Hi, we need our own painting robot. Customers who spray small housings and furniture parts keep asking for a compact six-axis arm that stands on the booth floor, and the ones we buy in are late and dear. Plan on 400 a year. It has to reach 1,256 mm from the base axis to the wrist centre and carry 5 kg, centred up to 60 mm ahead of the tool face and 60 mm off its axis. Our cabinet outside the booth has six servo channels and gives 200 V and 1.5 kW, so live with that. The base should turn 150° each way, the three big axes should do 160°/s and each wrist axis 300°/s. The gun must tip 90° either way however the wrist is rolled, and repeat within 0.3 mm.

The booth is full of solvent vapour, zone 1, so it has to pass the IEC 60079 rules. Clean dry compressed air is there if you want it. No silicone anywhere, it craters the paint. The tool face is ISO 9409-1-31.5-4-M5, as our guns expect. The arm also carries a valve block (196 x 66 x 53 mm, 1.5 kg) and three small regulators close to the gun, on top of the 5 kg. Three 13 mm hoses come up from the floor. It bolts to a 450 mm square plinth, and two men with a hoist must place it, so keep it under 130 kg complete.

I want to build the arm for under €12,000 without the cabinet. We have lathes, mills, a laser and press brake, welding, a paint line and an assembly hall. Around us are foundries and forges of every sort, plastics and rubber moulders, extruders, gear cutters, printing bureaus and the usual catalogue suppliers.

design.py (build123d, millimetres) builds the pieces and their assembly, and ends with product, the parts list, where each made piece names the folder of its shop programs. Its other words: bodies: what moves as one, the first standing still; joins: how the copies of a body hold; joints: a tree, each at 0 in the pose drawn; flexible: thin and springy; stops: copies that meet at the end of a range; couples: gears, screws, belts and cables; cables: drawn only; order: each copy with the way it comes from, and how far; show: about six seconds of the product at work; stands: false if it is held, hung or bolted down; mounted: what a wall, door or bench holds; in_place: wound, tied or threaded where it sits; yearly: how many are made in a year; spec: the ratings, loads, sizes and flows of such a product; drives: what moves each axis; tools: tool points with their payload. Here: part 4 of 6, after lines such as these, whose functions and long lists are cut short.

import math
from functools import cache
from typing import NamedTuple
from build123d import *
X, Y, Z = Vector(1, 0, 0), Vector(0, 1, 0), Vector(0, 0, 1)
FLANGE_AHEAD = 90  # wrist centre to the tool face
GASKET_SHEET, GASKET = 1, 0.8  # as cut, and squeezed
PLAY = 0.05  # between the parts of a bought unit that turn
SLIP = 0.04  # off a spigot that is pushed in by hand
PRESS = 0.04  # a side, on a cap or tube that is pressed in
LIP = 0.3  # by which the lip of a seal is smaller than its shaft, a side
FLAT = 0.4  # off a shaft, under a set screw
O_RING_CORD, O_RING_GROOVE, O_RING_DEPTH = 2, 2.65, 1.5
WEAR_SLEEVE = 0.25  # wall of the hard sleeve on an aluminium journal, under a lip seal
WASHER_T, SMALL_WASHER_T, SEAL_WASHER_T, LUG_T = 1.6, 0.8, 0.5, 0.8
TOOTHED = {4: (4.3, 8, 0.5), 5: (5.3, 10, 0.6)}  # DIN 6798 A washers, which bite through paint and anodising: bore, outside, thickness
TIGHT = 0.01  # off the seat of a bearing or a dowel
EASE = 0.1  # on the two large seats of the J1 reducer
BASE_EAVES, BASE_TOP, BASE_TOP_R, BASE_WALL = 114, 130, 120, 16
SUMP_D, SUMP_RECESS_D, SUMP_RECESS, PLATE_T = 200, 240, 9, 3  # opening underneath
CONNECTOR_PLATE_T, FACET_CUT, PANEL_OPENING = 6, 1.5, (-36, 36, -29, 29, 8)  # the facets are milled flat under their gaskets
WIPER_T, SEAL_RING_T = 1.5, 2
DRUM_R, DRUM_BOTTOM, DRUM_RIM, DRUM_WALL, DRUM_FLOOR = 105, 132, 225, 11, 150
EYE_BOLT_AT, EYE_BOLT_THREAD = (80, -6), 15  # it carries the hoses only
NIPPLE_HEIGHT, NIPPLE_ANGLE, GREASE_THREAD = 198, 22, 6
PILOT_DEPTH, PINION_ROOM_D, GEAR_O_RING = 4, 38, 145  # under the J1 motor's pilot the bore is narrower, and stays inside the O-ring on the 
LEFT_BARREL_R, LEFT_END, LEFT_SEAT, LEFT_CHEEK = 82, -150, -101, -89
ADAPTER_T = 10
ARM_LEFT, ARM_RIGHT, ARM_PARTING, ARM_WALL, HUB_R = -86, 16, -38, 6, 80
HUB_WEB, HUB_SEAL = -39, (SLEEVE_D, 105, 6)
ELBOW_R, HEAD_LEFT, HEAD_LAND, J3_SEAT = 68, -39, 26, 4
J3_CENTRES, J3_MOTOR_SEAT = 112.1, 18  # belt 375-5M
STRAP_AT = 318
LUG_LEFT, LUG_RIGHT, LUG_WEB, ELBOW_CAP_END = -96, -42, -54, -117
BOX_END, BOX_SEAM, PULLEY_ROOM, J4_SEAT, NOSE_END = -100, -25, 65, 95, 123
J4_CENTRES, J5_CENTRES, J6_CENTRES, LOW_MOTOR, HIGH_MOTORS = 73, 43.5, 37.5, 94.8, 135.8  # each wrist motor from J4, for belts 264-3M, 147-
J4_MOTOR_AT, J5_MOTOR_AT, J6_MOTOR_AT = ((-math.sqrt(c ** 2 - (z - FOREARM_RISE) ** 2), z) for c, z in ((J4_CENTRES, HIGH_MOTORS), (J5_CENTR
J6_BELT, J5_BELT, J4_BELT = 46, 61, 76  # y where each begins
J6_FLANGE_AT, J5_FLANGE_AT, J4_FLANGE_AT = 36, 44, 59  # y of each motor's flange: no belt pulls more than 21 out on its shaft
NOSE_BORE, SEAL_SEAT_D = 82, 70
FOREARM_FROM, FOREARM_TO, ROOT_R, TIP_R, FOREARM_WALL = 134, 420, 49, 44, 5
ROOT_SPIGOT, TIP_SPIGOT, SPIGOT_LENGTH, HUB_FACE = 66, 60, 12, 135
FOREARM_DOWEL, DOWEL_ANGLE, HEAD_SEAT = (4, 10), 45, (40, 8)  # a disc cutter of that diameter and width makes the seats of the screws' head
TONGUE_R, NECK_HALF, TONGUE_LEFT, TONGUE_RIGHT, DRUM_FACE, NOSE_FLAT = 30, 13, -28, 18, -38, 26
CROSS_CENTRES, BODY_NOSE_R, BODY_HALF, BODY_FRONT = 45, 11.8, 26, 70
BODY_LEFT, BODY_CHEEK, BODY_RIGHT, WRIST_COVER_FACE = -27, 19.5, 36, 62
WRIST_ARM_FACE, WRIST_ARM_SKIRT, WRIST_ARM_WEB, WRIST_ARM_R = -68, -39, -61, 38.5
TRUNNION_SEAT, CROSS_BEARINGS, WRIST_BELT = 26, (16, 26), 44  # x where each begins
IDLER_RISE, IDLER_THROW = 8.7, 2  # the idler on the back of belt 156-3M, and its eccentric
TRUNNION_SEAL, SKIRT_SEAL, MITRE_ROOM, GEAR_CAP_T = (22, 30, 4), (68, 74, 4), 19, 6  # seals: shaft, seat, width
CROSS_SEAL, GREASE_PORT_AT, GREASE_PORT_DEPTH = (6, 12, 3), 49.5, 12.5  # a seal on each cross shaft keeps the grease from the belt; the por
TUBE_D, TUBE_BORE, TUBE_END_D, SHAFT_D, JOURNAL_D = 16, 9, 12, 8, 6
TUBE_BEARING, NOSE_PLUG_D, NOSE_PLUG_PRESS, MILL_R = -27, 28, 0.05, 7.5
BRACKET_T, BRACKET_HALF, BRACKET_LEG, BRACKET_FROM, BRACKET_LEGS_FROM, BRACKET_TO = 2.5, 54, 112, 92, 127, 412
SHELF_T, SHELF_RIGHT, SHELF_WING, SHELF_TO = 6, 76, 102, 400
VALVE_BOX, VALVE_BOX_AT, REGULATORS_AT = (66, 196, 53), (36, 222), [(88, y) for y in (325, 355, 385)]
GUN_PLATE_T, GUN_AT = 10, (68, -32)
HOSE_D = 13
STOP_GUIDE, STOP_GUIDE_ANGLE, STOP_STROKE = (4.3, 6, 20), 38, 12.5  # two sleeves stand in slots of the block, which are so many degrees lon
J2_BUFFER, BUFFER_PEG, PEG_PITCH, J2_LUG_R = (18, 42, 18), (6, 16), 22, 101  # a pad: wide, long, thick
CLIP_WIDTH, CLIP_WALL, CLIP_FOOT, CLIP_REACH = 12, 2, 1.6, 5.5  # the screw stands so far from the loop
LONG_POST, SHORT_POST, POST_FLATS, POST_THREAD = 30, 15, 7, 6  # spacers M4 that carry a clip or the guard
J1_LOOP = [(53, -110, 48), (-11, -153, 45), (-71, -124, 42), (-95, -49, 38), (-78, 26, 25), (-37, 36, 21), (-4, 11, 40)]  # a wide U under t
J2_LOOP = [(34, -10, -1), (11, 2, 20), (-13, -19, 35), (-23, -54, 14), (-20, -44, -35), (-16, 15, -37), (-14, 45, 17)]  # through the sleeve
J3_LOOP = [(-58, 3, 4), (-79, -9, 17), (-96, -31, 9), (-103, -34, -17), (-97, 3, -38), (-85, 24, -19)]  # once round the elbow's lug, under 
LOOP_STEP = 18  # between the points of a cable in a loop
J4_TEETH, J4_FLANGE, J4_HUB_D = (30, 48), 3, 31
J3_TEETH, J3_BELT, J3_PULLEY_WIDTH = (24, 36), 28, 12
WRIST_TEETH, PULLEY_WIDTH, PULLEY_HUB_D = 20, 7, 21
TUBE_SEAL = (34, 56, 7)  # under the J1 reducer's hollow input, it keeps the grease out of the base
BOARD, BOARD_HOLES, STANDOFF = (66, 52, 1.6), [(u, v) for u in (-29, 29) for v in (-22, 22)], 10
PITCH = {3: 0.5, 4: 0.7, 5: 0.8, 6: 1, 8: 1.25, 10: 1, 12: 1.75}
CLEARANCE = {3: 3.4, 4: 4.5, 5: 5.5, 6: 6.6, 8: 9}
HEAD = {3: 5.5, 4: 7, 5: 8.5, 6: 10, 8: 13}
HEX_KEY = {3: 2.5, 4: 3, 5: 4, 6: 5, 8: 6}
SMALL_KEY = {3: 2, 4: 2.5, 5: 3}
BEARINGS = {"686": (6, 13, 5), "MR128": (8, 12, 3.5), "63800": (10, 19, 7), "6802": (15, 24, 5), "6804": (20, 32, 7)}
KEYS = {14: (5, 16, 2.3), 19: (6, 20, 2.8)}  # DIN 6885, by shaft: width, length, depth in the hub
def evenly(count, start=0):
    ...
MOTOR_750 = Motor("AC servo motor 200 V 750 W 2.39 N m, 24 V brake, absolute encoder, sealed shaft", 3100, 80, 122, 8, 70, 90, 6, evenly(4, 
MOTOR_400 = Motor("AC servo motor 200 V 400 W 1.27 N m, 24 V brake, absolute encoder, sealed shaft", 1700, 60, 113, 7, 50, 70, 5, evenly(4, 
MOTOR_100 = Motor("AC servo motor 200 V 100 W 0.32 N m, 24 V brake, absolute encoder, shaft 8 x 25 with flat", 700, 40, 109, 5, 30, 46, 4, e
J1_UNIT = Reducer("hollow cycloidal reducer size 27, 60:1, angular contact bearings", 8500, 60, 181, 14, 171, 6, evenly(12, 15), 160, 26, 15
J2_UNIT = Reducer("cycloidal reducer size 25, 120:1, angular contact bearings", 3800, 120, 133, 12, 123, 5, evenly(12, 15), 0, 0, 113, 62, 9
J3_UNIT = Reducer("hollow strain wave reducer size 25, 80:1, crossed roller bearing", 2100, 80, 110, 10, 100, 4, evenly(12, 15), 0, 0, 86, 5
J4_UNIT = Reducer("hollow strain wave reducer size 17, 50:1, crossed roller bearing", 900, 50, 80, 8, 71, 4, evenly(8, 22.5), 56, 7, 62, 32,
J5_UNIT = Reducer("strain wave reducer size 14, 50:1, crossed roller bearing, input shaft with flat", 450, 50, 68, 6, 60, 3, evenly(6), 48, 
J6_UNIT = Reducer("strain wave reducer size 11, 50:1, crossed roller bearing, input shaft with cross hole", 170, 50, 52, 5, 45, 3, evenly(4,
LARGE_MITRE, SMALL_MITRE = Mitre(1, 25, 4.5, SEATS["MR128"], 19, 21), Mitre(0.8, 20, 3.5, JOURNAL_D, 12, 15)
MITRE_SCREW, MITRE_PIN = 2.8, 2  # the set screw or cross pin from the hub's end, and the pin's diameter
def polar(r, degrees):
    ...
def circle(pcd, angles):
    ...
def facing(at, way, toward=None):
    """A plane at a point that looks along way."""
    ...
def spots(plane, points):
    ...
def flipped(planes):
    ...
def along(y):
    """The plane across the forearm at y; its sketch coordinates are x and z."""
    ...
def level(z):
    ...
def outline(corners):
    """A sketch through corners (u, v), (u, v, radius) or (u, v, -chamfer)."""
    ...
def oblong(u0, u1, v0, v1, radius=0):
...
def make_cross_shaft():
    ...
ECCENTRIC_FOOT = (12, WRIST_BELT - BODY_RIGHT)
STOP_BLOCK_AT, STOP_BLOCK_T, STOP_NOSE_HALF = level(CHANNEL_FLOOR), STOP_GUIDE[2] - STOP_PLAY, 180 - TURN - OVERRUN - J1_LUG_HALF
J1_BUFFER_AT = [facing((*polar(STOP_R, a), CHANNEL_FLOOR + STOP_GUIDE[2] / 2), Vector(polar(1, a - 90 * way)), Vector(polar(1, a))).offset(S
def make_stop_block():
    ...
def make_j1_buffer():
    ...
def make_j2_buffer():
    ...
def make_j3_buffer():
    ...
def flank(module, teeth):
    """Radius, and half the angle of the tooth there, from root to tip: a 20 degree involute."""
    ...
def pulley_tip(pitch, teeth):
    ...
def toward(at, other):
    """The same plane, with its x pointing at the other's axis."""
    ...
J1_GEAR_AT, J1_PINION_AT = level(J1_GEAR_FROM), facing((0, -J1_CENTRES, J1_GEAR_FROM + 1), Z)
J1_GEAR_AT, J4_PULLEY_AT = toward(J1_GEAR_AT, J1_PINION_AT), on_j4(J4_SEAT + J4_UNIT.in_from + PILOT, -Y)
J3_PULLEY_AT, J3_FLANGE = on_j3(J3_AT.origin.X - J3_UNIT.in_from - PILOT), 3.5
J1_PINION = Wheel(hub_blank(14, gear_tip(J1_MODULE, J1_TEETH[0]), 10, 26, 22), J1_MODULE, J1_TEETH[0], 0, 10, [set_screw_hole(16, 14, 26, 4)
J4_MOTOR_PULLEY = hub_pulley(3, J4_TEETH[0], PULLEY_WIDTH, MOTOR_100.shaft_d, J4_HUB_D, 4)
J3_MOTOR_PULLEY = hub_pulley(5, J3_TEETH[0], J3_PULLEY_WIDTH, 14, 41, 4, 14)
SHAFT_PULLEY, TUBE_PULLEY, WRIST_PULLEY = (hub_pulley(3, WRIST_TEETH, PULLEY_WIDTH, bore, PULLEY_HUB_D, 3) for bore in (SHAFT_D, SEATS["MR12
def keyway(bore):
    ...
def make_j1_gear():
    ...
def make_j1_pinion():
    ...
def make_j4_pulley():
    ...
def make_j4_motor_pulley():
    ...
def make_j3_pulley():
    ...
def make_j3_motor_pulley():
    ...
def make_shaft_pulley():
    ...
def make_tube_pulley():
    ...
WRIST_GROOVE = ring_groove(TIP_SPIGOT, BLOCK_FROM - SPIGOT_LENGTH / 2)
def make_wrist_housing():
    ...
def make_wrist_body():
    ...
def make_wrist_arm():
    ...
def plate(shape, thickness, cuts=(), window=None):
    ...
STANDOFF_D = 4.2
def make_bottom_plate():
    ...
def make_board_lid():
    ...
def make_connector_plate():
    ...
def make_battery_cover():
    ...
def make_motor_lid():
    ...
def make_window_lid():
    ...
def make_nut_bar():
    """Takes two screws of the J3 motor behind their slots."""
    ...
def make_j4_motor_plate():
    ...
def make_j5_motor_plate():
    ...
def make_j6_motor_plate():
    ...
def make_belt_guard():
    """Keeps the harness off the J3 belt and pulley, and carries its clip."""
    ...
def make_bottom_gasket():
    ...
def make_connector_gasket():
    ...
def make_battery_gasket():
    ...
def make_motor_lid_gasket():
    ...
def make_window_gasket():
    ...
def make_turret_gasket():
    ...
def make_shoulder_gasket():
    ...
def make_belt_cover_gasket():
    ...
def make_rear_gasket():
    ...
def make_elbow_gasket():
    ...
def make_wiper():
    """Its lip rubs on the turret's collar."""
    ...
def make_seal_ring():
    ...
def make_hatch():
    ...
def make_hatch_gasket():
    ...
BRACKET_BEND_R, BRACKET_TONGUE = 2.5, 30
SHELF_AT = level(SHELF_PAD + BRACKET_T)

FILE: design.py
def make_shelf():
    wing = REGULATORS_AT[0][1] - 16
    corners = [(-BRACKET_TONGUE, BRACKET_FROM, 4), (BRACKET_TONGUE, BRACKET_FROM, 4), (SHELF_RIGHT, BRACKET_FROM + 20, 6), (SHELF_RIGHT, wing - 40, 20), (SHELF_WING, wing, 10), (SHELF_WING, SHELF_TO, 4), (-BRACKET_TONGUE, SHELF_TO, 20)]
    return plate(outline(corners), SHELF_T, local(SHELF_AT, [SHELF_HOLES.holes(), VALVES.holes(), REGULATORS.holes()]))


def make_battery_board():
    length, width, thickness = BOARD
    return plate(outline(oblong(-length / 2, length / 2, -width / 2, width / 2)), thickness, [Cut("drill", "Screws", spots(level(thickness), BOARD_HOLES), 3.2, thickness, True)])


# ---------------------------------------------------------------- bought pieces

def hexagon(flats):
    return [polar(flats / math.sqrt(3), a) for a in evenly(6)]


@cache
def make_screw(kind, d, length):
    r, tip = d / 2, -0.6 * PITCH[d]
    head, top, key = {
        "ISO4762": ([(r, 0), (HEAD[d] / 2, 0), (HEAD[d] / 2, d, -0.08 * d)], d, HEX_KEY[d]),
        "ISO7380": ([(r, 0), (0.95 * d, 0), (0.95 * d, 0.1 * d), (0.7 * d, 0.55 * d, d / 2)], 0.55 * d, SMALL_KEY.get(d)),
        "ISO10642": ([(r, -0.62 * d), (1.12 * d, 0)], 0, SMALL_KEY.get(d)),
        "ISO4026": ([(r, 0)], 0, d / 2)}[kind]
    with BuildPart() as piece:
        turned([(0, -length), (r, -length, tip), *head, (0, top)])
        prism(level(top), hexagon(key), -0.45 * d, mode=Mode.SUBTRACT)
    return piece.part


def set_screw(wheel_cut, bore, length, flat_depth=FLAT):
    """Where a set screw stands in its hub, its tip on the shaft's flat."""
    spot = wheel_cut.spots[0]
    return spot.offset(bore / 2 - flat_depth + length - math.hypot(spot.origin.X, spot.origin.Y)).location * make_screw("ISO4026", wheel_cut.d, length)


@cache
def make_washer(bore, outside, length):
    return round_piece(oblong(bore / 2, outside / 2, 0, length))


def motor_section(motor):
    """A square with a relief at each corner for a screw and its driver."""
    h, n = motor.side / 2, motor.pcd / math.sqrt(8) - HEAD[motor.screw] / 2 - 0.5
    return [(c * u - s * v, s * u + c * v, r) for c, s in ((1, 0), (0, 1), (-1, 0), (0, -1)) for u, v, r in ((h, n, 1), (n, n, HEAD[motor.screw] / 2), (n, h, 1))]


def motor_joints(motor):
    """Where the stator ends and where the brake ends."""
    return -round(0.52 * motor.length), -round(0.75 * motor.length)


def motor_leads(motor):
    """The mouths of the power socket and the encoder socket."""
    if motor is MOTOR_100:
        way = Vector(polar(1, 155))  # they look sideways, toward the harness, so that the plugs lie flat behind the motors
        return [facing(way * -4 + Z.cross(way) * v - Z * (motor.length + 4), way, Z) for v in (-6, 6)]
    return [facing((motor.side / 2 - 1, v, motor_joints(motor)[1] - 6), X) for v in (-7, 7)]


@cache
def make_motor(motor):
    end, h = motor_joints(motor)[0], motor.side / 2
    with BuildPart() as piece:
        prism(Plane.XY, oblong(-h, h, -h, h, motor.side / 7), -motor.flange_t)
        prism(Plane.XY, motor_section(motor), end)
        rod(Plane.XY, motor.pilot_d - SLIP / 2, 0, 2.5)
        rod(Plane.XY, motor.shaft_d + 2 * PLAY, end, 3, Mode.SUBTRACT)
        rod(Plane.XY, h + 2 * PLAY, end + 4 - PLAY, -12 + PLAY, Mode.SUBTRACT)
        machine([Cut("drill", "Screws", spots(Plane.XY, circle(motor.pcd, motor.angles)), motor.screw + 0.5, motor.flange_t, True)])
    return piece.part


def key_place(motor):
    return facing((motor.shaft_d / 2 + KEYS[motor.shaft_d][2] - 0.2, 0, motor.shaft_length - 2 - KEYS[motor.shaft_d][1] / 2), X, Z)


@cache
def make_key(shaft_d):
    width, length, _ = KEYS[shaft_d]
    with BuildPart() as piece:
        with BuildSketch():
            SlotOverall(length, width)
        extrude(amount=-width)
    return piece.part


@cache
def make_rotor(motor):
    end, r = motor_joints(motor)[0], motor.shaft_d / 2
    with BuildPart() as piece:
        turned([(0, 6 - motor.length), (r, 6 - motor.length), (r, end + 4), (motor.side / 4, end + 4), (motor.side / 4, -12), (r, -12), (r, motor.shaft_length, C), (0, motor.shaft_length)])
        if motor.shaft_d in KEYS:
            add(key_place(motor).location * make_key(motor.shaft_d), mode=Mode.SUBTRACT)
        else:
            flat(motor.shaft_d, 4, motor.shaft_length)
    return piece.part


@cache
def make_brake(motor):
    start, end = motor_joints(motor)
    with BuildPart() as piece:
        prism(level(start), motor_section(motor), end - start)
        rod(Plane.XY, motor.shaft_d + 1, end, start, Mode.SUBTRACT)
    return piece.part


@cache
def make_encoder(motor):
    start = motor_joints(motor)[1]
    with BuildPart() as piece:
        turned([(0, -motor.length), (0.37 * motor.side, -motor.length, 2), (0.37 * motor.side, start), (motor.shaft_d / 2 + 0.5, start), (motor.shaft_d / 2 + 0.5, 5 - motor.length), (0, 5 - motor.length)])
        for mouth in motor_leads(motor):
            prism(mouth, oblong(-5, 5, -5, 5, 1), -0.2 * motor.side)
    return piece.part


def output_taps(unit):
    return Cut("tap", "Output", spots(level(unit.length), circle(unit.out_pcd, unit.out_angles)), unit.out_screw, unit.out_length - 2, True)


def input_taps(unit):
    return Cut("tap", "Input", input_spots(unit), unit.in_screw, 9, True)


@cache
def make_reducer_case(unit):
    foot, bore, out, wave = unit.length - unit.out_length, unit.in_d / 2 + PLAY, unit.out_d / 2 + PLAY, 0.39 * unit.out_d + PLAY
    pilot, body = (unit.pilot_d - SLIP / 2) / 2, (unit.body_d - SLIP / 2) / 2
    back = [(bore, -unit.pilot_length), (pilot, -unit.pilot_length, C), (pilot, 0)] if unit.pilot_length else [(bore, 0)]
    with BuildPart() as piece:
        turned([*back, (unit.flange_d / 2, 0), (unit.flange_d / 2, unit.flange_t), (body, unit.flange_t), (body, unit.length - 3.5), (out, unit.length - 3.5), (out, foot + 2 + PLAY), (out + 1.5, foot + 2 + PLAY),
                (out + 1.5, foot - PLAY), (wave, foot - PLAY), (wave, foot - 6 - PLAY), (bore, foot - 6 - PLAY)])
        machine([Cut("drill", "Screws", spots(level(unit.flange_t), circle(unit.pcd, unit.angles)), CLEARANCE[unit.screw], unit.flange_t, True)])
    return piece.part


@cache
def make_reducer_output(unit):
    foot, r = unit.length - unit.out_length, (unit.out_d - SLIP / 2) / 2
    bore = unit.in_d / 2 + PLAY if unit.in_to else unit.hollow / 2
    with BuildPart() as piece:
        turned([(bore, foot), (r + 1.5, foot), (r + 1.5, foot + 2), (r, foot + 2), (r, unit.length, -0.3), (bore, unit.length)])
        machine([output_taps(unit)])
        if unit is J6_UNIT:
            rod(level(unit.length), 6, -3, 0, Mode.SUBTRACT)
    return piece.part


@cache
def make_reducer_input(unit):
    foot, r, wave = unit.length - unit.out_length - PLAY, (unit.in_d - SLIP / 2 * bool(unit.hollow)) / 2, 0.39 * unit.out_d
    front = [(r, foot), (r, unit.in_to), (unit.hollow / 2, unit.in_to)] if unit.in_to else [(unit.hollow / 2, foot)]
    with BuildPart() as piece:
        turned([(unit.hollow / 2, unit.in_from), (r, unit.in_from), (r, foot - 6 + PLAY), (wave, foot - 6 + PLAY), (wave, foot), *front])
        if unit.in_screw:
            machine([input_taps(unit)])
        if unit is J5_UNIT:
            flat(unit.in_d, unit.in_from, -unit.pilot_length - 1)
        if unit is J6_UNIT:
            machine([pin_hole(CROSS_CENTRES + PIN_FROM_APEX - BODY_FRONT, unit.in_d)])
        if unit is J2_UNIT:
            rod(Plane.XY, MOTOR_750.shaft_d, 0, 28, Mode.SUBTRACT)
            prism(Plane.XY, keyway(MOTOR_750.shaft_d), 28, mode=Mode.SUBTRACT)
    return piece.part


MITRE_PIN_HOLE = pin_hole(PIN_FROM_APEX, SMALL_MITRE.hub_d)


def mitre_screw(mitre):
    return set_screw_hole(mitre.mounting - MITRE_SCREW, mitre.bore, mitre.hub_d, 3)


@cache
def make_mitre(mitre):
    """Straight teeth on a 45 degree cone; a tooth lies on +x."""
    m, pitch = mitre.module, mitre.module * mitre.teeth / 2
    cone, side = pitch * math.sqrt(2), flank(m, mitre.teeth * math.sqrt(2))
    small = 1 - mitre.face / cone

    def on_cone(height, scale=1):
        return (pitch + height / math.sqrt(2)) * scale, (pitch - height / math.sqrt(2)) * scale

    def gap(scale):
        """Between the tooth on +x and the next, drawn on the plane that touches the back cone."""
        half = 180 / (mitre.teeth * math.sqrt(2))
        rows = [(r - cone, r * math.sin(math.radians(half - a))) for r, a in side]
        rows = [rows[0], rows[2], (rows[4][0] + 0.4 * m, rows[4][1] + 0.25 * m)]
        left, right = ([Vector(on_cone(h, scale)[0], way * w * scale, on_cone(h, scale)[1]) for h, w in rows] for way in (1, -1))
        return Wire([Edge.make_three_point_arc(*left), Edge.make_line(left[2], right[2]), Edge.make_three_point_arc(*right[::-1]), Edge.make_line(right[0], left[0])])

    cutter = Rot(0, 0, 180 / mitre.teeth) * Solid.make_loft([gap(1.06), gap(small - 0.06)], ruled=True)
    inner, back = on_cone(-1.6 * m, small), on_cone(-2 * m)
    with BuildPart() as piece:
        turned([(mitre.bore / 2, inner[1]), inner, on_cone(m, small), on_cone(m), back, (mitre.hub_d / 2, back[1]), (mitre.hub_d / 2, mitre.mounting), (mitre.bore / 2, mitre.mounting)])
        with PolarLocations(0, mitre.teeth):
            add(cutter, mode=Mode.SUBTRACT)
        machine([mitre_screw(mitre) if mitre is LARGE_MITRE else MITRE_PIN_HOLE])
    return piece.part


@cache
def make_bearing(name, outer):
    bore, outside, width = BEARINGS[name]
    r, rib = bore / 2 + 0.16 * (outside - bore), 0.6
    if outer:
        return round_piece([(r + PLAY, 0), (outside / 2, 0, -0.3), (outside / 2, width, -0.3), (r + PLAY, width), (r + PLAY, width - 1.5 + PLAY), (r + rib + PLAY, width - 1.5 + PLAY), (r + rib + PLAY, 1.5 - PLAY), (r + PLAY, 1.5 - PLAY)])
    inside = (bore - TIGHT / 2) / 2  # the middle of a bearing's tolerance
    return round_piece([(inside, 0, -0.3), (r, 0), (r, 1.5), (r + rib, 1.5), (r + rib, width - 1.5), (r, width - 1.5), (r, width), (inside, width, -0.3)])


def make_lip_seal(shaft, outside, width):
    r, skin, t = shaft / 2, outside / 2 + 0.1, min(1.5, (outside - shaft) / 8)  # its rubber skin is oversize
    return round_piece([(r + 1.3 * t, 0), (skin, 0), (skin, width), (skin - t, width), (skin - t, t), (r + 1.7 * t, t), (r + 1.7 * t, width - 0.7 * t), (r - LIP, width - 0.7 * t), (r - LIP, width - 1.3 * t)])


def make_sealing_cap():
    """A steel cup in an oversize rubber skin."""
    skin, t = MITRE_ROOM / 2 + 0.15, 1.2
    return round_piece([(0, 0), (skin, 0), (skin, GEAR_CAP_T), (skin - t, GEAR_CAP_T), (skin - t, t), (0, t)])


def make_wear_sleeve(d, length):
    return make_washer(d - 2 * WEAR_SLEEVE - PRESS, d, length)


def make_o_ring(bore):
    with BuildPart() as piece:
        Torus((bore + O_RING_CORD) / 2, O_RING_CORD / 2)
    return piece.part


def make_belt(pitch, teeth, centres, width):
    """The back of a toothed belt, from a pulley at the origin to one on +x; its teeth are left off."""
    def loop(by):
        a, b = (pulley_tip(pitch, z) + by for z in teeth)
        turn = math.degrees(math.acos((a - b) / centres))
        first, second = [Vector(polar(a, t)) for t in (turn, 180, -turn)], [Vector(centres, 0) + Vector(polar(b, t)) for t in (-turn, 0, turn)]
        return Wire([Edge.make_three_point_arc(*first), Edge.make_line(first[2], second[0]), Edge.make_three_point_arc(*second), Edge.make_line(second[2], first[0])])
    with BuildPart() as piece:
        extrude(Face(loop(0.02 + 0.36 * pitch), [loop(0.02)]), width, dir=Z)
    return piece.part


def make_wrist_belt():
    """The idler presses its upper run in between the pulleys; its teeth are left off."""
    tip, back, idler_r = pulley_tip(3, WRIST_TEETH), 1.1, BEARINGS["63800"][1] / 2 + 0.02
    idler, front = Vector(CROSS_CENTRES / 2, IDLER_RISE), Vector(CROSS_CENTRES, 0)
    leaves = math.degrees(math.atan2(idler.Y, idler.X) + math.acos((tip + back + idler_r) / idler.length))

    def loop(by):
        arcs = [[Vector(polar(tip + by, a)) for a in (leaves, 180, 270)], [front + Vector(polar(tip + by, a)) for a in (270, 0, 180 - leaves)], [idler + Vector(polar(idler_r + back - by, a)) for a in (-leaves, 270, 180 + leaves)]]
        return Wire([edge for arc, following in zip(arcs, arcs[1:] + arcs[:1]) for edge in (Edge.make_three_point_arc(*arc), Edge.make_line(arc[2], following[0]))])
    with BuildPart() as piece:
        extrude(Face(loop(back), [loop(0.02)]), 6, dir=Z)
    return piece.part


@cache
def make_dowel(d, length):
    return round_piece([(0, 0), (d / 2, 0, -0.4), (d / 2, length, -0.4), (0, length)])


STANDOFF_TAP = Cut("tap", "Board screw", [level(STANDOFF)], 3, 4.5)


@cache
def make_standoff():
    """Its head, which sinks into the sheet, is drawn as a collar."""
    r = STANDOFF_D / 2
    return round_piece([(0, 0), (r + PRESS, 0), (r + PRESS, PLATE_T), (r, PLATE_T), (r, STANDOFF), (0, STANDOFF)], [STANDOFF_TAP])


def post_tap(length):
    return Cut("tap", "Screw", [level(length)], 4, 9)


@cache
def make_post(length):
    with BuildPart() as piece:
        prism(Plane.XY, hexagon(POST_FLATS), length)
        turned([(0, -POST_THREAD), (2, -POST_THREAD, -0.4), (2, 0), (0, 0)])
        machine([post_tap(length)])
    return piece.part


@cache
def make_clip(d):
    """A steel band in a rubber cushion, as its screw draws it shut round the bundle; band and cushion are drawn as one."""
    middle, half = Clip(d, Plane.XY).middle(), CLIP_WIDTH / 2
    with BuildPart() as piece:
        with BuildSketch(along(0)):
            add(disc(d + 2 * CLIP_WALL, middle))
            add(outline(oblong(-half, middle[0] - 1, 0, CLIP_FOOT)))
            add(disc(d, middle), mode=Mode.SUBTRACT)
        extrude(amount=half, both=True)
        rod(Plane.XY, CLEARANCE[4], 0, CLIP_FOOT, Mode.SUBTRACT)
    return piece.part


FITTING_HEIGHT = 16


def make_grease_nipple():
    """A long nipple under its cap; the grease tube is pushed into its tail."""
    with BuildPart() as piece:
        turned([(0, -DRUM_WALL), (GREASE_THREAD / 2, -DRUM_WALL, C), (GREASE_THREAD / 2, 0), (3.5, 0), (3.5, FITTING_HEIGHT, 2), (0, FITTING_HEIGHT)])
        prism(Plane.XY, hexagon(8), 5)
    return piece.part


def make_grease_fitting():
    with BuildPart() as piece:
        turned([(0, -8), (GREASE_THREAD / 2, -8, C), (GREASE_THREAD / 2, 0), (4.5, 0), (4.5, FITTING_HEIGHT, C), (0, FITTING_HEIGHT)])
        prism(Plane.XY, hexagon(10), 8)
    return piece.part


LUG_MOUTH = facing((16, 0, 2), X)


@cache
def make_earth_lug():
    with BuildPart() as piece:
        prism(Plane.XY, [(-4.5, -4.5, 4.4), (4.5, -4.5, 4), (10, -1.5), (10, 1.5), (4.5, 4.5, 4), (-4.5, 4.5, 4.4)], LUG_T)
        rod(LUG_MOUTH.offset(-7), 3.8, 0, 7)
        rod(Plane.XY, 5.3, 0, LUG_T, Mode.SUBTRACT)
    return piece.part


SOCKET_SIZES = {"air": (14, 18, 12), "switch": (19, 34, 12), "exhaust": (19, 40, 12)}  # diameter, height, depth inside


def make_socket(name):
    """A fitting that screws into the connector plate."""
    thread, (body_d, height, inside) = SOCKETS[name][2], SOCKET_SIZES[name]
    with BuildPart() as piece:
        turned([(0, -inside), (thread / 2 - 1, -inside), (thread / 2 - 1, -CONNECTOR_PLATE_T), (thread / 2, -CONNECTOR_PLATE_T), (thread / 2, 0), (body_d / 2, 0), (body_d / 2, height, -1), (0.35 * body_d, height), (0.35 * body_d, height - 6), (0, height - 6)])
        prism(Plane.XY.rotated((0, 0, 30)), hexagon(body_d + 1), 4)
        if name == "air":
            rod(Plane.XY, 4, -inside, height, Mode.SUBTRACT)
    return piece.part


def make_receptacle(plug, screws):
    half, r = plug.side / 2, plug.shell_d / 2
    with BuildPart() as piece:
        prism(Plane.XY, oblong(-half, half, -half, half, 3), plug.flange_t)
        turned([(0, -plug.inside), (plug.rear_d / 2, -plug.inside, C), (plug.rear_d / 2, 0), (r, 0), (r, plug.height, -1), (r - 2.5, plug.height), (r - 2.5, plug.flange_t + 4), (0, plug.flange_t + 4)])
        machine(local(plug.at, [screws.holes(0)]))
    return piece.part


def make_block(length, width, height, radius):
    with BuildPart() as piece:
        prism(Plane.XY, oblong(-length / 2, length / 2, -width / 2, width / 2, radius), height)
    return piece.part


BATTERY_AT, BATTERY_SIZE, HOLDER_FLOOR = flipped([BATTERY_FACE.offset(GASKET)])[0], (19, 52, 19), 7
BATTERY_TAPS = local(BATTERY_AT, [BATTERY_HOLDER.taps()])[0]
BATTERY_SOCKET = (6, 14, 9)  # two, beside the holder: the new pack is plugged into the free one before the old pack is pulled
BATTERY_SOCKETS = spots(BATTERY_AT, [(way * (BATTERY_SIZE[0] + 5 + BATTERY_SOCKET[0]) / 2, 0) for way in (-1, 1)])


def make_battery_holder():
    """A spring clip for the pack."""
    half, length, height = BATTERY_SIZE[0] / 2, BATTERY_SIZE[1] - 10, HOLDER_FLOOR + BATTERY_SIZE[2] - 4
    with BuildPart() as piece:
        add(make_block(2 * half + 4, length, height, 1))
        prism(level(HOLDER_FLOOR), oblong(-half, half, -length, length), height, mode=Mode.SUBTRACT)
        machine([BATTERY_TAPS])
    return piece.part


def make_eye_bolt():
    """JIS B 1168 M8."""
    with BuildPart() as piece:
        turned([(0, -EYE_BOLT_THREAD), (4, -EYE_BOLT_THREAD), (4, 0), (8, 0), (8, 3), (5, 5), (0, 5)])
        with Locations((0, 0, 17)):
            Torus(13.15, 3.15, rotation=(0, 90, 0))
    return piece.part


VALVE_BOX_PLANE = facing((*VALVE_BOX_AT, SHELF_TOP), Z)
VALVE_BOX_TAPS = local(VALVE_BOX_PLANE, [VALVES.taps(9), BOX_EARTH.taps(9)])
REGULATOR_PLANES = [facing((x, y, SHELF_TOP), Z) for x, y in REGULATORS_AT]
REGULATOR_TAPS = local(REGULATOR_PLANES[0], [REGULATORS.taps(8)._replace(spots=REGULATORS.spots[:2])])[0]
GUN_PLANE = facing((GUN_AT[0], FLANGE_AHEAD + GUN_PLATE_T + 15, GUN_AT[1]), Z)
GUN_TAPS = local(GUN_PLANE, [GUN.taps(8), GUN_EARTH.taps(9)])


def make_valve_box():
    width, length, height = VALVE_BOX
    with BuildPart() as piece:
        prism(Plane.XY, oblong(-width / 2, width / 2, -length / 2, length / 2, 2), height - 1.5)
        prism(level(height - 1.5), oblong(-width / 2 - 1, width / 2 + 1, -length / 2 - 1, length / 2 + 1, 3), 1.5)  # lid
        prism(along(-length / 2), oblong(-32, -4, 13, height - 2, 2), 8)  # hose block
        prism(along(-length / 2), oblong(8, 22, 13, height - 8, 2), 3)  # air manifold
        machine(VALVE_BOX_TAPS)
    return piece.part


@cache
def make_regulator():
    with BuildPart() as piece:
        prism(Plane.XY, oblong(-13, 13, -13, 13, 3), 14)
        turned([(0, 14), (7, 14), (7, 17), (11, 17), (11, 30, -2), (0, 30)])
        machine([REGULATOR_TAPS])
    return piece.part


def gun_ports():
    return [facing((22, v, 31), X) for v in (-10.5, -3.5, 3.5, 10.5)]


def make_spray_gun():
    """It sprays downward."""
    with BuildPart() as piece:
        prism(level(-8), oblong(-15, 15, -15, 15, 3), 44)
        turned([(0, -32), (2, -32), (3, -30), (8, -30, 1), (8, -22), (6, -22), (6, -17), (12, -14), (12, -8), (0, -8)])  # air cap and nozzle
        turned([(0, 36), (13, 36), (13, 52, -2), (6, 52), (6, 58), (0, 58)])  # piston cap and needle stop
        turned([(0, 15), (3, 15), (3, 24), (7.5, 24, 2), (7.5, 38, 2), (0, 38)], facing((0, 0, 17), X))  # fan air knob
        for port in gun_ports():
            rod(port, 6.5, -8, 0)
        machine(GUN_TAPS)
    return piece.part


def make_strap():
    """A long cable tie round the lower arm."""
    with BuildPart() as piece:
        prism(level(STRAP_AT - 3), arm_section(48, 17, -1.6), 6)
        prism(level(STRAP_AT - 3), arm_section(48, 17, -0.1), 6, mode=Mode.SUBTRACT)
    return piece.part


# ---------------------------------------------------------------- where the small pieces stand

WORLD = Location()


def placed(link, planes):
    return [link * p.location for p in planes]


def half_tooth(plane, teeth, way=1):
    return plane.location * Rot(0, 0, way * 180 / teeth)


def clocked(place, wheel):
    """A place, turned about its axis until its +y lies where the wheel has its set screw."""
    at = Plane(place)
    return Plane(at.origin, Plane(wheel).y_dir.cross(at.z_dir), at.z_dir).location


MOTORS_400, MOTORS_100 = [J1_MOTOR.location, ARM * J3_MOTOR.location], placed(ELBOW, WRIST_MOTORS)
ROTORS_400 = [facing(J1_MOTOR.origin, -Z, -Y).location, MOTORS_400[1]]
J1_PINION_PLACE = facing(J1_PINION_AT.origin, Z, -Y).location
J4_MOTOR_PULLEY_PLACE = ELBOW * J4_MOTOR.offset(J4_BELT - PULLEY_WIDTH - J4_FLANGE_AT).location
J3_MOTOR_PULLEY_PLACE = ARM * facing((J3_BELT + J3_PULLEY_WIDTH + PULLEY_WIDTH, 0, J3_MOTOR_Z), -X, J3_MOTOR.x_dir).location
LARGE_MITRES = [WRIST * facing((0, 0, 0), -Y, -X).location * Rot(0, 0, -6 * 360 / LARGE_MITRE.teeth), WRIST * half_tooth(facing((0, 0, 0), -X, -Y), LARGE_MITRE.teeth)]
SMALL_MITRES = [WRIST * place for y in (0, CROSS_CENTRES) for place in (facing((0, y, 0), Y, X if y else -Z).location, half_tooth(on_x(0, X, y), SMALL_MITRE.teeth))]
J5_PULLEY_AT, J6_PULLEY_AT = (facing((x, y - PULLEY_WIDTH, z), Y) for (x, z), y in ((J5_MOTOR_AT, J5_BELT), (J6_MOTOR_AT, J6_BELT)))
TUBE_PULLEY_PLACE, SHAFT_PULLEY_PLACE = (clocked(ELBOW * on_j4(y + 2 * PULLEY_WIDTH, -Y).location, mitre) for y, mitre in ((J5_BELT, LARGE_MITRES[0]), (J6_BELT, SMALL_MITRES[0])))
SHAFT_PULLEYS = [*placed(ELBOW, [J5_PULLEY_AT, J6_PULLEY_AT]), SHAFT_PULLEY_PLACE]
ROTORS_100 = [clocked(*pair) for pair in zip(MOTORS_100, [J4_MOTOR_PULLEY_PLACE, *SHAFT_PULLEYS])]
WRIST_PULLEYS = [clocked(WRIST * at.location, mitre) for at, mitre in zip([on_x(WRIST_BELT - PULLEY_WIDTH), on_x(WRIST_BELT + 2 * PULLEY_WIDTH, -X, CROSS_CENTRES)], SMALL_MITRES[1::2])]
J5_BELT_AT, J6_BELT_AT = (toward(at.offset(PULLEY_WIDTH + 0.5), on_j4(0)) for at in (J5_PULLEY_AT, J6_PULLEY_AT))
J4_BELT_AT = toward(J4_MOTOR.offset(J4_BELT + 0.5 - J4_FLANGE_AT), on_j4(0))
CROSS_SHAFTS = [clocked(WRIST * on_x(CROSS_FROM, X, y).location, mitre) for y, mitre in zip((0, CROSS_CENTRES), SMALL_MITRES[1::2])]
SHORT_POSTS = [*placed(ARM, [HUB_CLIP.seat, *GUARD_POSTS]), ELBOW * ELBOW_CLIP.seat.location]
CLIPS = {12: [(WORLD, LEFT_CLIP)], 14: [(ARM, GUARD_CLIP), (ELBOW, ELBOW_CLIP)], 17: [(WORLD, RIGHT_CLIP), (WORLD, SLEEVE_CLIP), (ARM, HUB_CLIP), (WORLD, POWER_CLIP)], 20: [(WORLD, HARNESS_CLIP)]}
CROSS_SEALS = placed(WRIST, [on_x(BODY_RIGHT, -X, y) for y in (0, CROSS_CENTRES)])
BONDED = [SHELF, SHELF_EARTH._replace(grip=SHELF.grip), VALVES, BOX_EARTH._replace(grip=TOOTHED[5][2])]  # a toothed washer lies under each, or under its lug
SHELF_LUG, BOX_LUG = (screws.spots[0].offset(screws.grip - LUG_T) for screws in (SHELF_EARTH, BOX_EARTH))
SMALL_BEARINGS = placed(WRIST, [on_y(CROSS_BEARINGS[0]), *(on_x(x, X, y) for y in (0, CROSS_CENTRES) for x in CROSS_BEARINGS)])
TUBE_BEARINGS = [FOREARM * on_y(HUB_FACE - BEARINGS["6802"][2]).location, WRIST * on_y(TUBE_BEARING).location]
SHAFT_BEARINGS = [FOREARM * on_y(J5_BELT).location, WRIST * on_y(FRONT_SHAFT_BEARING, -Y).location]
TRUNNION_BEARING, IDLER_BEARING = placed(WRIST, [on_x(TRUNNION_SEAT), IDLER_AT.offset(ECCENTRIC_FOOT[1])])
EARTH_LUGS = [EARTH.spots[0].location, ELBOW * BONDING.spots[0].location, WRIST * GUN_EARTH.spots[0].location, *placed(ELBOW, [SHELF_LUG, BOX_LUG])]
SOCKET_PLANES = {name: spots(PANEL_FACE, [(u, v)])[0] for name, (u, v, _) in SOCKETS.items()}
RATING_PLATES = [(-36, 4, 42, 36), (19, -12, 56, 32), (16, 21, 29, 22)]  # u, v, length, height


# ---------------------------------------------------------------- hoses and harness

def leg(body, link, *points, side=None, way=None, form=0):
    """A stretch of a route that a body carries; side is where the first coordinate of a bundle's slots points, and form the clip's size to which it is gathered."""
    side, way = (v and (link * Location(v)).position - link.position for v in (side, way))
    return [(body, (link * Location(p)).position, side, way, form) for p in points]


def clipped(body, link, clip, sense, side=None):
    """The stretch that lies in a clip."""
    foot, (u, w) = clip.foot(), clip.middle()
    return leg(body, link, *(foot.from_local_coords((u, end * sense * CLIP_WIDTH / 2, w)) for end in (-1, 1)), side=side, way=foot.y_dir * sense, form=clip.d)


def sections(route):
    """Planes across a route; where no side is given, each is turned as little as may be from the one before."""
    steps = [(b[1] - a[1]).normalized() for a, b in zip(route, route[1:])]
    out, side = [], X
    for (body, p, given, straight, _), before, after in zip(route, steps[:1] + steps, steps + steps[-1:]):
        way, side = straight or (before + after).normalized(), given or side
        side = (side - way * side.dot(way)).normalized()
        out.append((body, Plane(p, side, way)))
    return out


def looped(before, loop, after):
    """Two stretches of a route, joined by a free loop: one smooth curve, along which the bundle's lay turns evenly."""
    start, end = before[-1], after[0]
    curve = Edge.make_spline([stop[1] for stop in (start, *loop, end)], [start[3], end[3]], scale=False)
    count = round(curve.length / LOOP_STEP)
    places = [(curve @ (k / count), curve % (k / count)) for k in range(1, count + 1)]
    _, *planes, (_, last) = sections([start, *((min(loop, key=lambda stop: (stop[1] - p).length)[0], p, None, way, 0) for p, way in places)])
    arrival = sections([end, after[-1]])[0][1].x_dir
    lay = math.degrees(math.atan2(arrival.dot(last.y_dir), arrival.dot(last.x_dir))) / count
    return [*before, *((body, at.origin, at.from_local_coords(polar(1, k * lay)) - at.origin, at.z_dir, end[-1]) for k, (body, at) in enumerate(planes, 1)), *after]


def strand(route, slot=(0, 0), gathered=None):
    """One cable of a bundle: (body, point, heading); gathered gives its slot in each size of clip."""
    return [(body, plane.from_local_coords((gathered or {}).get(stop[-1], slot)), plane.z_dir) for stop, (body, plane) in zip(route, sections(route))]


def via(body, link, p, way):
    return [(body, (link * Location(p)).position, ((link * Location(way)).position - link.position).normalized())]


def out_of(body, link, mouth):
    return via(body, link, mouth.origin, mouth.z_dir)


def into(body, link, mouth):
    return via(body, link, mouth.origin, -mouth.z_dir)

HOSES = [  # the loop from the eye bolt to the strap is 690 long; at the forward end of J2 they are 520 apart
    *leg("base", WORLD, (128, -250, 12), (142, -150, 38), (150, -50, 38), (154, 14, 41), (160, 48, 66), (160, 60, 112)),
    *leg("turret", WORLD, (152, 53, 168), (137, 36, 236), (112, 28, 281), (80, 16, 309), (48, -34, 304), (7, -54, 301), (-96, 5, 307), (-209, 91, 321)),
    *leg("lower arm", WORLD, (-237, 90, 355), (-174, 21, 403)),
    *leg("lower arm", ARM, (-73, -65, 292), (-7, -66, 288), (44, -50, 285), (74, 14, 298), (92, 47, 348)),
    *leg("elbow", ELBOW, (97, 133, -29), (94, 92, 24), (80, 56, 81), (54, 24, 142), (22, 16, 176), (-6, 40, 180), (10, 84, 188))]
HOSE_SLOTS = circle(2 * HOSE_D / math.sqrt(3), evenly(3, 90))
TIES = [*((k, 0) for k in (4, 6, 11, 14, 18, 19, 21, 23, 24, 26)), (8, -4), (8, 4), (16, -2), (16, 2)]  # point of the route, and how far past it

J1_WAY = looped(clipped("base", WORLD, HARNESS_CLIP, 1, -X), leg("base", WORLD, *J1_LOOP),
                [*leg("base", WORLD, (0, 0, 80), (0, 0, 100), side=X, way=Z, form=HARNESS_CLIP.d), *leg("turret", WORLD, (0, 0, 140), (0, 0, 154), side=X, way=Z, form=HARNESS_CLIP.d)])
LEFT_BRANCH = [*J1_WAY, *clipped("turret", WORLD, LEFT_CLIP, -1, X + Y)]  # to the J1 and J2 motors
TO_J3_MOTOR = [
    *J1_WAY, *clipped("turret", WORLD, RIGHT_CLIP, -1, X),
    *leg("turret", WORLD, (35.7, 86, 200), (35.7, 118, 200), side=X, way=Y), *leg("turret", WORLD, (36, 140, 201), side=X),
    *looped(clipped("turret", WORLD, SLEEVE_CLIP, -1, X), [*leg("turret", ARM, *J2_LOOP[:2]), *leg("lower arm", ARM, *J2_LOOP[2:])], clipped("lower arm", ARM, HUB_CLIP, 1, Y)),
    *leg("lower arm", ARM, (-18, -3, 100), side=Y, form=17), *leg("lower arm", ARM, (-22, 0, 270), side=Y)]
HARNESS = [
    *TO_J3_MOTOR, *leg("lower arm", ARM, (-18, 27, 330), (-15, 35.7, 370), (-15, 35.7, 400), (-15, 35.7, 428), side=Y),
    *leg("lower arm", ARM, (-15, 29, 445), side=Y + Z),
    *leg("lower arm", ARM, (-13, 13, 448), (-4, -1, 448), (10, -5, 451), (27, -5, 451), side=Z),
    *leg("lower arm", ARM, (43, -4, 459), side=Z - X),
    *clipped("lower arm", ARM, GUARD_CLIP, -1, -X),
    *leg("lower arm", ARM, (53, 0, 498), side=-X, way=Z, form=14), *leg("lower arm", ARM, (27, 0, 524), side=-Z, way=-X, form=14),
    *looped(leg("elbow", ELBOW, (-20, 0, 0), side=-Z, way=-X, form=14), leg("elbow", ELBOW, *J3_LOOP), clipped("elbow", ELBOW, ELBOW_CLIP, 1, -X)),
    *leg("elbow", ELBOW, (-72, 3, 54), (-70, -1, 76), (-69, -18, 95), side=-X, form=14), *leg("elbow", ELBOW, (-68, -40, 98), side=-X, way=-Y)]


if __name__ == "__main__":
    assembly = Compound(children=[
        WORLD * make_base(),  # Base-1
        SUMP_FACE.location * make_bottom_gasket(),  # Bottom gasket-1
        SUMP_FACE.offset(GASKET).location * make_bottom_plate(),  # Bottom plate-1
        *SUMP.copies(),  # Bottom plate screw
        *[link * clip.foot().location * make_clip(clip.d) for link, clip in CLIPS[12]],  # Clip 12 mm
        *[link * clip.foot().location * make_clip(clip.d) for link, clip in CLIPS[14]],  # Clip 14 mm
        *[link * clip.foot().location * make_clip(clip.d) for link, clip in CLIPS[17]],  # Clip 17 mm
        *[link * clip.foot().location * make_clip(clip.d) for link, clip in CLIPS[20]],  # Clip 20 mm
        *[clip.seat.location * make_post(LONG_POST) for clip in (LEFT_CLIP, RIGHT_CLIP)],  # Long post
        *[place * make_post(SHORT_POST) for place in SHORT_POSTS],  # Short post
        *BASE_CLIPS.copies(),  # Base clip screw
        *[face.location * make_connector_gasket() for face in (CONNECTOR_FACE, BOARD_FACE)],  # Connector gasket
        BOARD_FACE.offset(GASKET).location * make_board_lid(),  # Board lid-1
        *BOARD_LID.copies(),  # Board lid screw
        *[s.offset(-STANDOFF).location * make_standoff() for s in BOARD_SCREWS.spots],  # Standoff
        BOARD_PLANE.location * make_battery_board(),  # Battery board-1
        *BOARD_SCREWS.copies(),  # Board screw
        CONNECTOR_FACE.offset(GASKET).location * make_connector_plate(),  # Connector plate-1
        *CONNECTORS.copies(),  # Connector plate screw
        POWER.at.location * make_receptacle(POWER, POWER_SCREWS),  # Power connector-1
        *POWER_SCREWS.copies(),  # Power connector screw
        ENCODERS.at.location * make_receptacle(ENCODERS, ENCODER_SCREWS),  # Encoder connector-1
        *ENCODER_SCREWS.copies(),  # Encoder connector screw
        SOCKET_PLANES["air"].location * make_socket("air"),  # Purge air inlet-1
        SOCKET_PLANES["switch"].location * make_socket("switch"),  # Pressure switch-1
        SOCKET_PLANES["exhaust"].location * make_socket("exhaust"),  # Exhaust valve-1
        *[place * make_earth_lug() for place in EARTH_LUGS],  # Earth lug
        *EARTH.copies(),  # Earth screw
        BATTERY_FACE.location * make_battery_gasket(),  # Battery gasket-1
        BATTERY_FACE.offset(GASKET).location * make_battery_cover(),  # Battery cover-1
        BATTERY_AT.location * make_battery_holder(),  # Battery holder-1
        BATTERY_AT.offset(HOLDER_FLOOR).location * make_block(*BATTERY_SIZE, 3),  # Battery pack-1
        *[s.location * make_block(*BATTERY_SOCKET, 0.5) for s in BATTERY_SOCKETS],  # Battery socket
        *BATTERY_HOLDER.washers(3.2, 7, SEAL_WASHER_T),  # Sealing washer
        *BATTERY_HOLDER.copies(),  # Battery holder screw
        *BATTERY.copies(),  # Battery cover screw
        spots(RATING_FACE, [RATING_PLATES[0][:2]])[0].location * make_block(*RATING_PLATES[0][2:], 0.5, 2),  # Rating plate-1
        spots(RATING_FACE, [RATING_PLATES[1][:2]])[0].location * make_block(*RATING_PLATES[1][2:], 0.5, 2),  # Purge plate-1
        spots(RATING_FACE, [RATING_PLATES[2][:2]])[0].location * make_block(*RATING_PLATES[2][2:], 0.5, 2),  # Approval plate-1
        *BASE_PLUG.copies(),  # Base plug
        STOP_BLOCK_AT.location * make_stop_block(),  # Stop block-1
        *[s.location * make_j1_buffer() for s in J1_BUFFER_AT],  # J1 buffer
        *STOP_SCREWS.washers(*STOP_GUIDE),  # Stop block sleeve
        *STOP_SCREWS.copies(),  # Stop block screw

        J1_AT.location * make_reducer_case(J1_UNIT),  # J1 reducer case-1
        J1_AT.location * make_reducer_output(J1_UNIT),  # J1 reducer output-1
        J1_AT.location * make_reducer_input(J1_UNIT),  # J1 reducer input-1
        *J1_CASE.copies(),  # J1 case screw
        J1_AT.offset(-J1_UNIT.pilot_length).location * make_lip_seal(*TUBE_SEAL),  # Centre seal-1
        J1_GEAR_AT.location * make_j1_gear(),  # J1 gear-1
        *J1_IN.copies(),  # J1 gear screw
        level(BASE_TOP).location * make_wiper(),  # Wiper-1
        level(BASE_TOP + WIPER_T).location * make_seal_ring(),  # Seal ring-1
        *SEAL_RING.copies(),  # Seal ring screw
        WORLD * make_turret(),  # Turret-1
        *J1_OUT.copies(),  # J1 output screw
        level(J1_OUTPUT + O_RING_DEPTH / 2).location * make_o_ring(GEAR_O_RING),  # Gear room O-ring-1
        *[s.offset(-BUFFER_PEG[1] / 2).location * make_dowel(*BUFFER_PEG) for s in PEGS],  # Buffer peg
        *[s.location * make_j2_buffer() for s in PAD_SEATS],  # J2 buffer
        *TURRET_CLIPS.copies(),  # Turret clip screw
        NIPPLE_AT.location * make_grease_nipple(),  # Grease nipple-1
        GREASE_FITTING_AT.location * make_grease_fitting(),  # Grease fitting-1
        *GREASE_OUTLET.copies(),  # Grease outlet plug
        level(DRUM_FLOOR).location * make_j1_cable_tube(),  # J1 cable tube-1
        *[place * make_motor(MOTOR_400) for place in MOTORS_400],  # Stator 400 W
        *[place * make_rotor(MOTOR_400) for place in ROTORS_400],  # Rotor 400 W
        *[place * make_brake(MOTOR_400) for place in MOTORS_400],  # Brake 400 W
        *[place * make_encoder(MOTOR_400) for place in MOTORS_400],  # Encoder 400 W
        *[place * key_place(MOTOR_400).location * make_key(MOTOR_400.shaft_d) for place in ROTORS_400],  # Key 5 mm
        J1_PINION_PLACE * make_j1_pinion(),  # J1 pinion-1
        J1_PINION_PLACE * set_screw(J1_PINION.cuts[0], MOTOR_400.shaft_d, 6, 0),  # J1 set screw-1
        *J1_DRIVE.copies(),  # J1 motor screw
        level(DRUM_RIM).location * make_turret_gasket(),  # Turret gasket-1
        WORLD * make_turret_cover(),  # Turret cover-1
        *TURRET_COVER.copies(),  # Turret cover screw
        EYE_BOLT.location * make_eye_bolt(),  # Eye bolt-1
        WORLD * make_hatch_gasket(),  # Hatch gasket-1
        WORLD * make_hatch(),  # Hatch-1
        *HATCH.copies(),  # Hatch screw

        ARM * make_lower_arm(),  # Lower arm-1
        ARM * on_x(ARM_RIGHT, -X).location * make_lip_seal(*HUB_SEAL),  # Hub seal-1
        J2_AT.location * make_reducer_case(J2_UNIT),  # J2 reducer case-1
        ARM * on_x(J2_AT.origin.X).location * make_reducer_output(J2_UNIT),  # J2 reducer output-1
        J2_MOTOR.offset(ADAPTER_T).location * make_reducer_input(J2_UNIT),  # J2 reducer input-1
        *J2_OUT.washers(8.4, 16, WASHER_T, ARM),  # J2 output washer
        *J2_OUT.copies(ARM),  # J2 output screw
        ADAPTER_AT.location * make_motor_adapter(),  # Motor adapter-1
        *J2_CASE.copies(),  # J2 case screw
        J2_MOTOR.location * make_motor(MOTOR_750),  # Stator 750 W-1
        J2_MOTOR.location * make_rotor(MOTOR_750),  # Rotor 750 W-1
        J2_MOTOR.location * make_brake(MOTOR_750),  # Brake 750 W-1
        J2_MOTOR.location * make_encoder(MOTOR_750),  # Encoder 750 W-1
        J2_MOTOR.location * key_place(MOTOR_750).location * make_key(MOTOR_750.shaft_d),  # Key 6 mm-1
        *J2_DRIVE.copies(),  # J2 motor screw
        on_j2(LEFT_END, -X).location * make_shoulder_gasket(),  # Shoulder gasket-1
        WORLD * make_shoulder_cover(),  # Shoulder cover-1
        *MOTOR_COVER.copies(),  # Shoulder cover screw
        SLEEVE_AT.location * make_shoulder_sleeve(),  # Shoulder sleeve-1
        *SLEEVE.copies(),  # Sleeve screw
        *SLEEVE_CLIP_SCREW.copies(),  # Sleeve clip screw
        *HUB_CLIP_SCREW.copies(ARM),  # Hub clip screw
        SHOULDER_CAP_AT.location * make_shoulder_cap(),  # Shoulder cap-1
        SHOULDER_CAP_AT.offset(O_RING_AT).location * make_o_ring(CAP_O_RING),  # Cap O-ring-1
        *SHOULDER_CAP.copies(),  # Shoulder cap screw

        ARM * J3_AT.location * make_reducer_case(J3_UNIT),  # J3 reducer case-1
        ELBOW * on_x(J3_AT.origin.X, -X).location * make_reducer_output(J3_UNIT),  # J3 reducer output-1
        ARM * J3_AT.location * make_reducer_input(J3_UNIT),  # J3 reducer input-1
        *J3_CASE.copies(ARM),  # J3 case screw
        ARM * J3_PULLEY_AT.location * make_j3_pulley(),  # J3 pulley-1
        *J3_IN.copies(ARM),  # J3 pulley screw
        *J3_DRIVE.copies(ARM),  # J3 motor screw
        *[place * make_nut_bar() for place in placed(ARM, NUT_BARS)],  # Nut bar
        J3_MOTOR_PULLEY_PLACE * make_j3_motor_pulley(),  # J3 motor pulley-1
        J3_MOTOR_PULLEY_PLACE * set_screw(J3_MOTOR_PULLEY.cuts[0], MOTOR_400.shaft_d, 12, 0),  # J3 set screw-1
        ARM * facing((J3_BELT + 1.5, 0, J3_MOTOR_Z), X, Z).location * make_belt(5, J3_TEETH, J3_CENTRES, 9),  # J3 belt-1
        ARM * GUARD_AT.location * make_belt_guard(),  # Belt guard-1
        *GUARD.copies(ARM),  # Belt guard screw
        *GUARD_CLIP_SCREW.copies(ARM),  # Guard clip screw
        ARM * on_j3(HEAD_LAND).location * make_belt_cover_gasket(),  # Belt cover gasket-1
        ARM * make_belt_cover(),  # Belt cover-1
        *BELT_COVER.copies(ARM),  # Belt cover screw
        ARM * MOTOR_LID_FACE.location * make_motor_lid_gasket(),  # Motor lid gasket-1
        ARM * MOTOR_LID_FACE.offset(GASKET).location * make_motor_lid(),  # Motor lid-1
        *MOTOR_LID.copies(ARM),  # Motor lid screw
        ARM * make_strap(),  # Strap-1

        ELBOW * make_elbow_housing(),  # Elbow housing-1
        *J3_OUT.copies(ELBOW),  # J3 output screw
        *[ELBOW * s.location * make_j3_buffer() for s in DOG_SEATS],  # J3 buffer
        ELBOW * on_x(LUG_WEB, -X).location * make_j3_cable_tube(),  # J3 cable tube-1
        *ELBOW_CLIP_SCREW.copies(ELBOW),  # Elbow clip screw
        ELBOW * ELBOW_CAP_AT.offset(-GASKET).location * make_elbow_gasket(),  # Elbow gasket-1
        ELBOW * ELBOW_CAP_AT.location * make_elbow_cap(),  # Elbow cap-1
        *ELBOW_CAP.copies(ELBOW),  # Elbow cap screw
        *BLANKS.copies(ELBOW),  # Blanking screw
        *[place * make_motor(MOTOR_100) for place in MOTORS_100],  # Stator 100 W
        *[place * make_rotor(MOTOR_100) for place in ROTORS_100],  # Rotor 100 W
        *[place * make_brake(MOTOR_100) for place in MOTORS_100],  # Brake 100 W
        *[place * make_encoder(MOTOR_100) for place in MOTORS_100],  # Encoder 100 W
        *WRIST_DRIVES.copies(ELBOW),  # Wrist motor screw
        ELBOW * CARRIERS[0].seat().location * make_j4_motor_plate(),  # J4 motor plate-1
        ELBOW * CARRIERS[1].seat().location * make_j5_motor_plate(),  # J5 motor plate-1
        ELBOW * CARRIERS[2].seat().location * make_j6_motor_plate(),  # J6 motor plate-1
        *MOTOR_PLATE.copies(ELBOW),  # Motor plate screw
        *MOTOR_PLATE.washers(4.3, 9, SMALL_WASHER_T, ELBOW),  # Motor plate washer
        J4_MOTOR_PULLEY_PLACE * make_j4_motor_pulley(),  # J4 motor pulley-1
        J4_MOTOR_PULLEY_PLACE * set_screw(J4_MOTOR_PULLEY.cuts[0], MOTOR_100.shaft_d, 10),  # J4 set screw-1
        *[place * make_shaft_pulley() for place in SHAFT_PULLEYS],  # Shaft pulley
        *[place * set_screw(SHAFT_PULLEY.cuts[0], SHAFT_D, 6) for place in SHAFT_PULLEYS],  # Shaft pulley set screw
        TUBE_PULLEY_PLACE * make_tube_pulley(),  # Tube pulley-1
        TUBE_PULLEY_PLACE * set_screw(TUBE_PULLEY.cuts[0], TUBE_END_D, 5),  # Tube pulley set screw-1
        ELBOW * J4_BELT_AT.location * make_belt(3, J4_TEETH, J4_CENTRES, 6),  # J4 belt-1
        ELBOW * J5_BELT_AT.location * make_belt(3, [WRIST_TEETH] * 2, J5_CENTRES, 6),  # J5 belt-1
        ELBOW * J6_BELT_AT.location * make_belt(3, [WRIST_TEETH] * 2, J6_CENTRES, 6),  # J6 belt-1
        *[place * make_bearing("MR128", True) for place in SHAFT_BEARINGS],  # Shaft bearing outer
        *[place * make_bearing("MR128", False) for place in SHAFT_BEARINGS],  # Shaft bearing inner
        ELBOW * along(BOX_SEAM).location * make_rear_gasket(),  # Rear gasket-1
        ELBOW * make_rear_cover(),  # Rear cover-1
        *REAR_COVER.copies(ELBOW),  # Rear cover screw
        ELBOW * WINDOW_LID_FACE.location * make_window_gasket(),  # Window gasket-1
        ELBOW * WINDOW_LID_FACE.offset(GASKET).location * make_window_lid(),  # Window lid-1
        *WINDOW_LID.copies(ELBOW),  # Window lid screw

        ELBOW * J4_AT.location * make_reducer_case(J4_UNIT),  # J4 reducer case-1
        ELBOW * J4_AT.location * make_reducer_output(J4_UNIT),  # J4 reducer output-1
        ELBOW * J4_AT.location * make_reducer_input(J4_UNIT),  # J4 reducer input-1
        *J4_CASE.copies(ELBOW),  # J4 case screw
        ELBOW * J4_PULLEY_AT.location * make_j4_pulley(),  # J4 pulley-1
        *J4_IN.copies(ELBOW),  # J4 pulley screw
        ELBOW * on_j4(NOSE_END, -Y).location * make_lip_seal(*NOSE_SEAL),  # Nose seal-1
        FOREARM * HUB_AT.location * make_forearm_hub(),  # Forearm hub-1
        FOREARM * HUB_AT.offset(-12).location * make_wear_sleeve(SEAL_SEAT_D, 9),  # Hub wear sleeve-1

        *J4_OUT.copies(FOREARM),  # J4 output screw
        FOREARM * make_forearm(),  # Forearm-1
        *ROOT.copies(FOREARM),  # Forearm root screw
        WRIST * make_wrist_housing(),  # Wrist housing-1
        *TIP.copies(FOREARM),  # Forearm tip screw
        *[FOREARM * s.offset(-FOREARM_DOWEL[1] / 2).location * make_dowel(*FOREARM_DOWEL) for s in (ROOT_DOWEL, TIP_DOWEL)],  # Forearm dowel
        FOREARM * on_y(FOREARM_FROM + SPIGOT_LENGTH / 2).location * make_o_ring(2 * HUB_GROOVE[0]),  # Root O-ring-1
        FOREARM * on_y(FOREARM_TO - SPIGOT_LENGTH / 2).location * make_o_ring(2 * WRIST_GROOVE[0]),  # Tip O-ring-1
        clocked(FOREARM * on_y(TUBE_FROM).location, LARGE_MITRES[0]) * make_drive_tube(),  # Drive tube-1
        *[place * make_bearing("6802", True) for place in TUBE_BEARINGS],  # Tube bearing outer
        *[place * make_bearing("6802", False) for place in TUBE_BEARINGS],  # Tube bearing inner
        clocked(FOREARM * on_y(SHAFT_FROM).location, SMALL_MITRES[0]) * make_drive_shaft(),  # Drive shaft-1
        WRIST * NOSE_PLUG_AT.location * make_nose_plug(),  # Nose plug-1
        WRIST * on_y(SMALL_MITRE.mounting).location * make_washer(JOURNAL_D + EASE, SHAFT_D, CROSS_BEARINGS[0] - SMALL_MITRE.mounting),  # Mitre shim-1
        *[place * make_cross_shaft() for place in CROSS_SHAFTS],  # Cross shaft
        *[place * make_lip_seal(*CROSS_SEAL) for place in CROSS_SEALS],  # Cross shaft seal
        *[place * make_bearing("686", True) for place in SMALL_BEARINGS],  # Small bearing outer
        *[place * make_bearing("686", False) for place in SMALL_BEARINGS],  # Small bearing inner
        *[place * make_mitre(LARGE_MITRE) for place in LARGE_MITRES],  # Large mitre gear
        *[place * set_screw(mitre_screw(LARGE_MITRE), LARGE_MITRE.bore, 4) for place in LARGE_MITRES],  # Large mitre set screw
        *[place * make_mitre(SMALL_MITRE) for place in SMALL_MITRES],  # Small mitre gear
        *[place * MITRE_PIN_HOLE.spots[0].offset(-SMALL_MITRE.hub_d).location * make_washer(1.2, MITRE_PIN + PRESS, SMALL_MITRE.hub_d) for place in SMALL_MITRES],  # Mitre pin

        WRIST * J5_AT.location * make_reducer_case(J5_UNIT),  # J5 reducer case-1
        WRIST * J5_AT.location * make_reducer_output(J5_UNIT),  # J5 reducer output-1
        clocked(WRIST * J5_AT.location, LARGE_MITRES[1]) * make_reducer_input(J5_UNIT),  # J5 reducer input-1
        *J5_CASE.copies(WRIST),  # J5 case screw
        WRIST * make_wrist_body(),  # Wrist body-1
        WRIST * on_x(TONGUE_RIGHT).location * make_wear_sleeve(TRUNNION_SEAL[0], 7),  # Trunnion wear sleeve-1
        WRIST * on_x(BODY_CHEEK).location * make_lip_seal(*TRUNNION_SEAL),  # Trunnion seal-1
        WRIST * on_x(WRIST_ARM_SKIRT, -X).location * make_lip_seal(*SKIRT_SEAL),  # Skirt seal-1
        WRIST * on_x(BODY_LEFT, X, CROSS_CENTRES).location * make_sealing_cap(),  # Sealing cap-1
        *HOUSING_GREASE.copies(WRIST),  # J5 grease plug
        *BODY_GREASE.copies(WRIST),  # J6 grease plug
        TRUNNION_BEARING * make_bearing("6804", True),  # Trunnion bearing outer-1
        TRUNNION_BEARING * make_bearing("6804", False),  # Trunnion bearing inner-1
        WRIST * make_wrist_arm(),  # Wrist arm-1
        WRIST * WRIST_DOWEL.offset(-5).location * make_dowel(4, 10),  # Wrist dowel-1
        *J5_OUT.copies(WRIST),  # J5 output screw
        *WRIST_ARM.copies(WRIST),  # Wrist arm screw
        WRIST * WRIST_CAP_AT.location * make_wrist_cap(),  # Wrist cap-1
        *JACKING_PLUG.copies(WRIST),  # Jacking thread plug
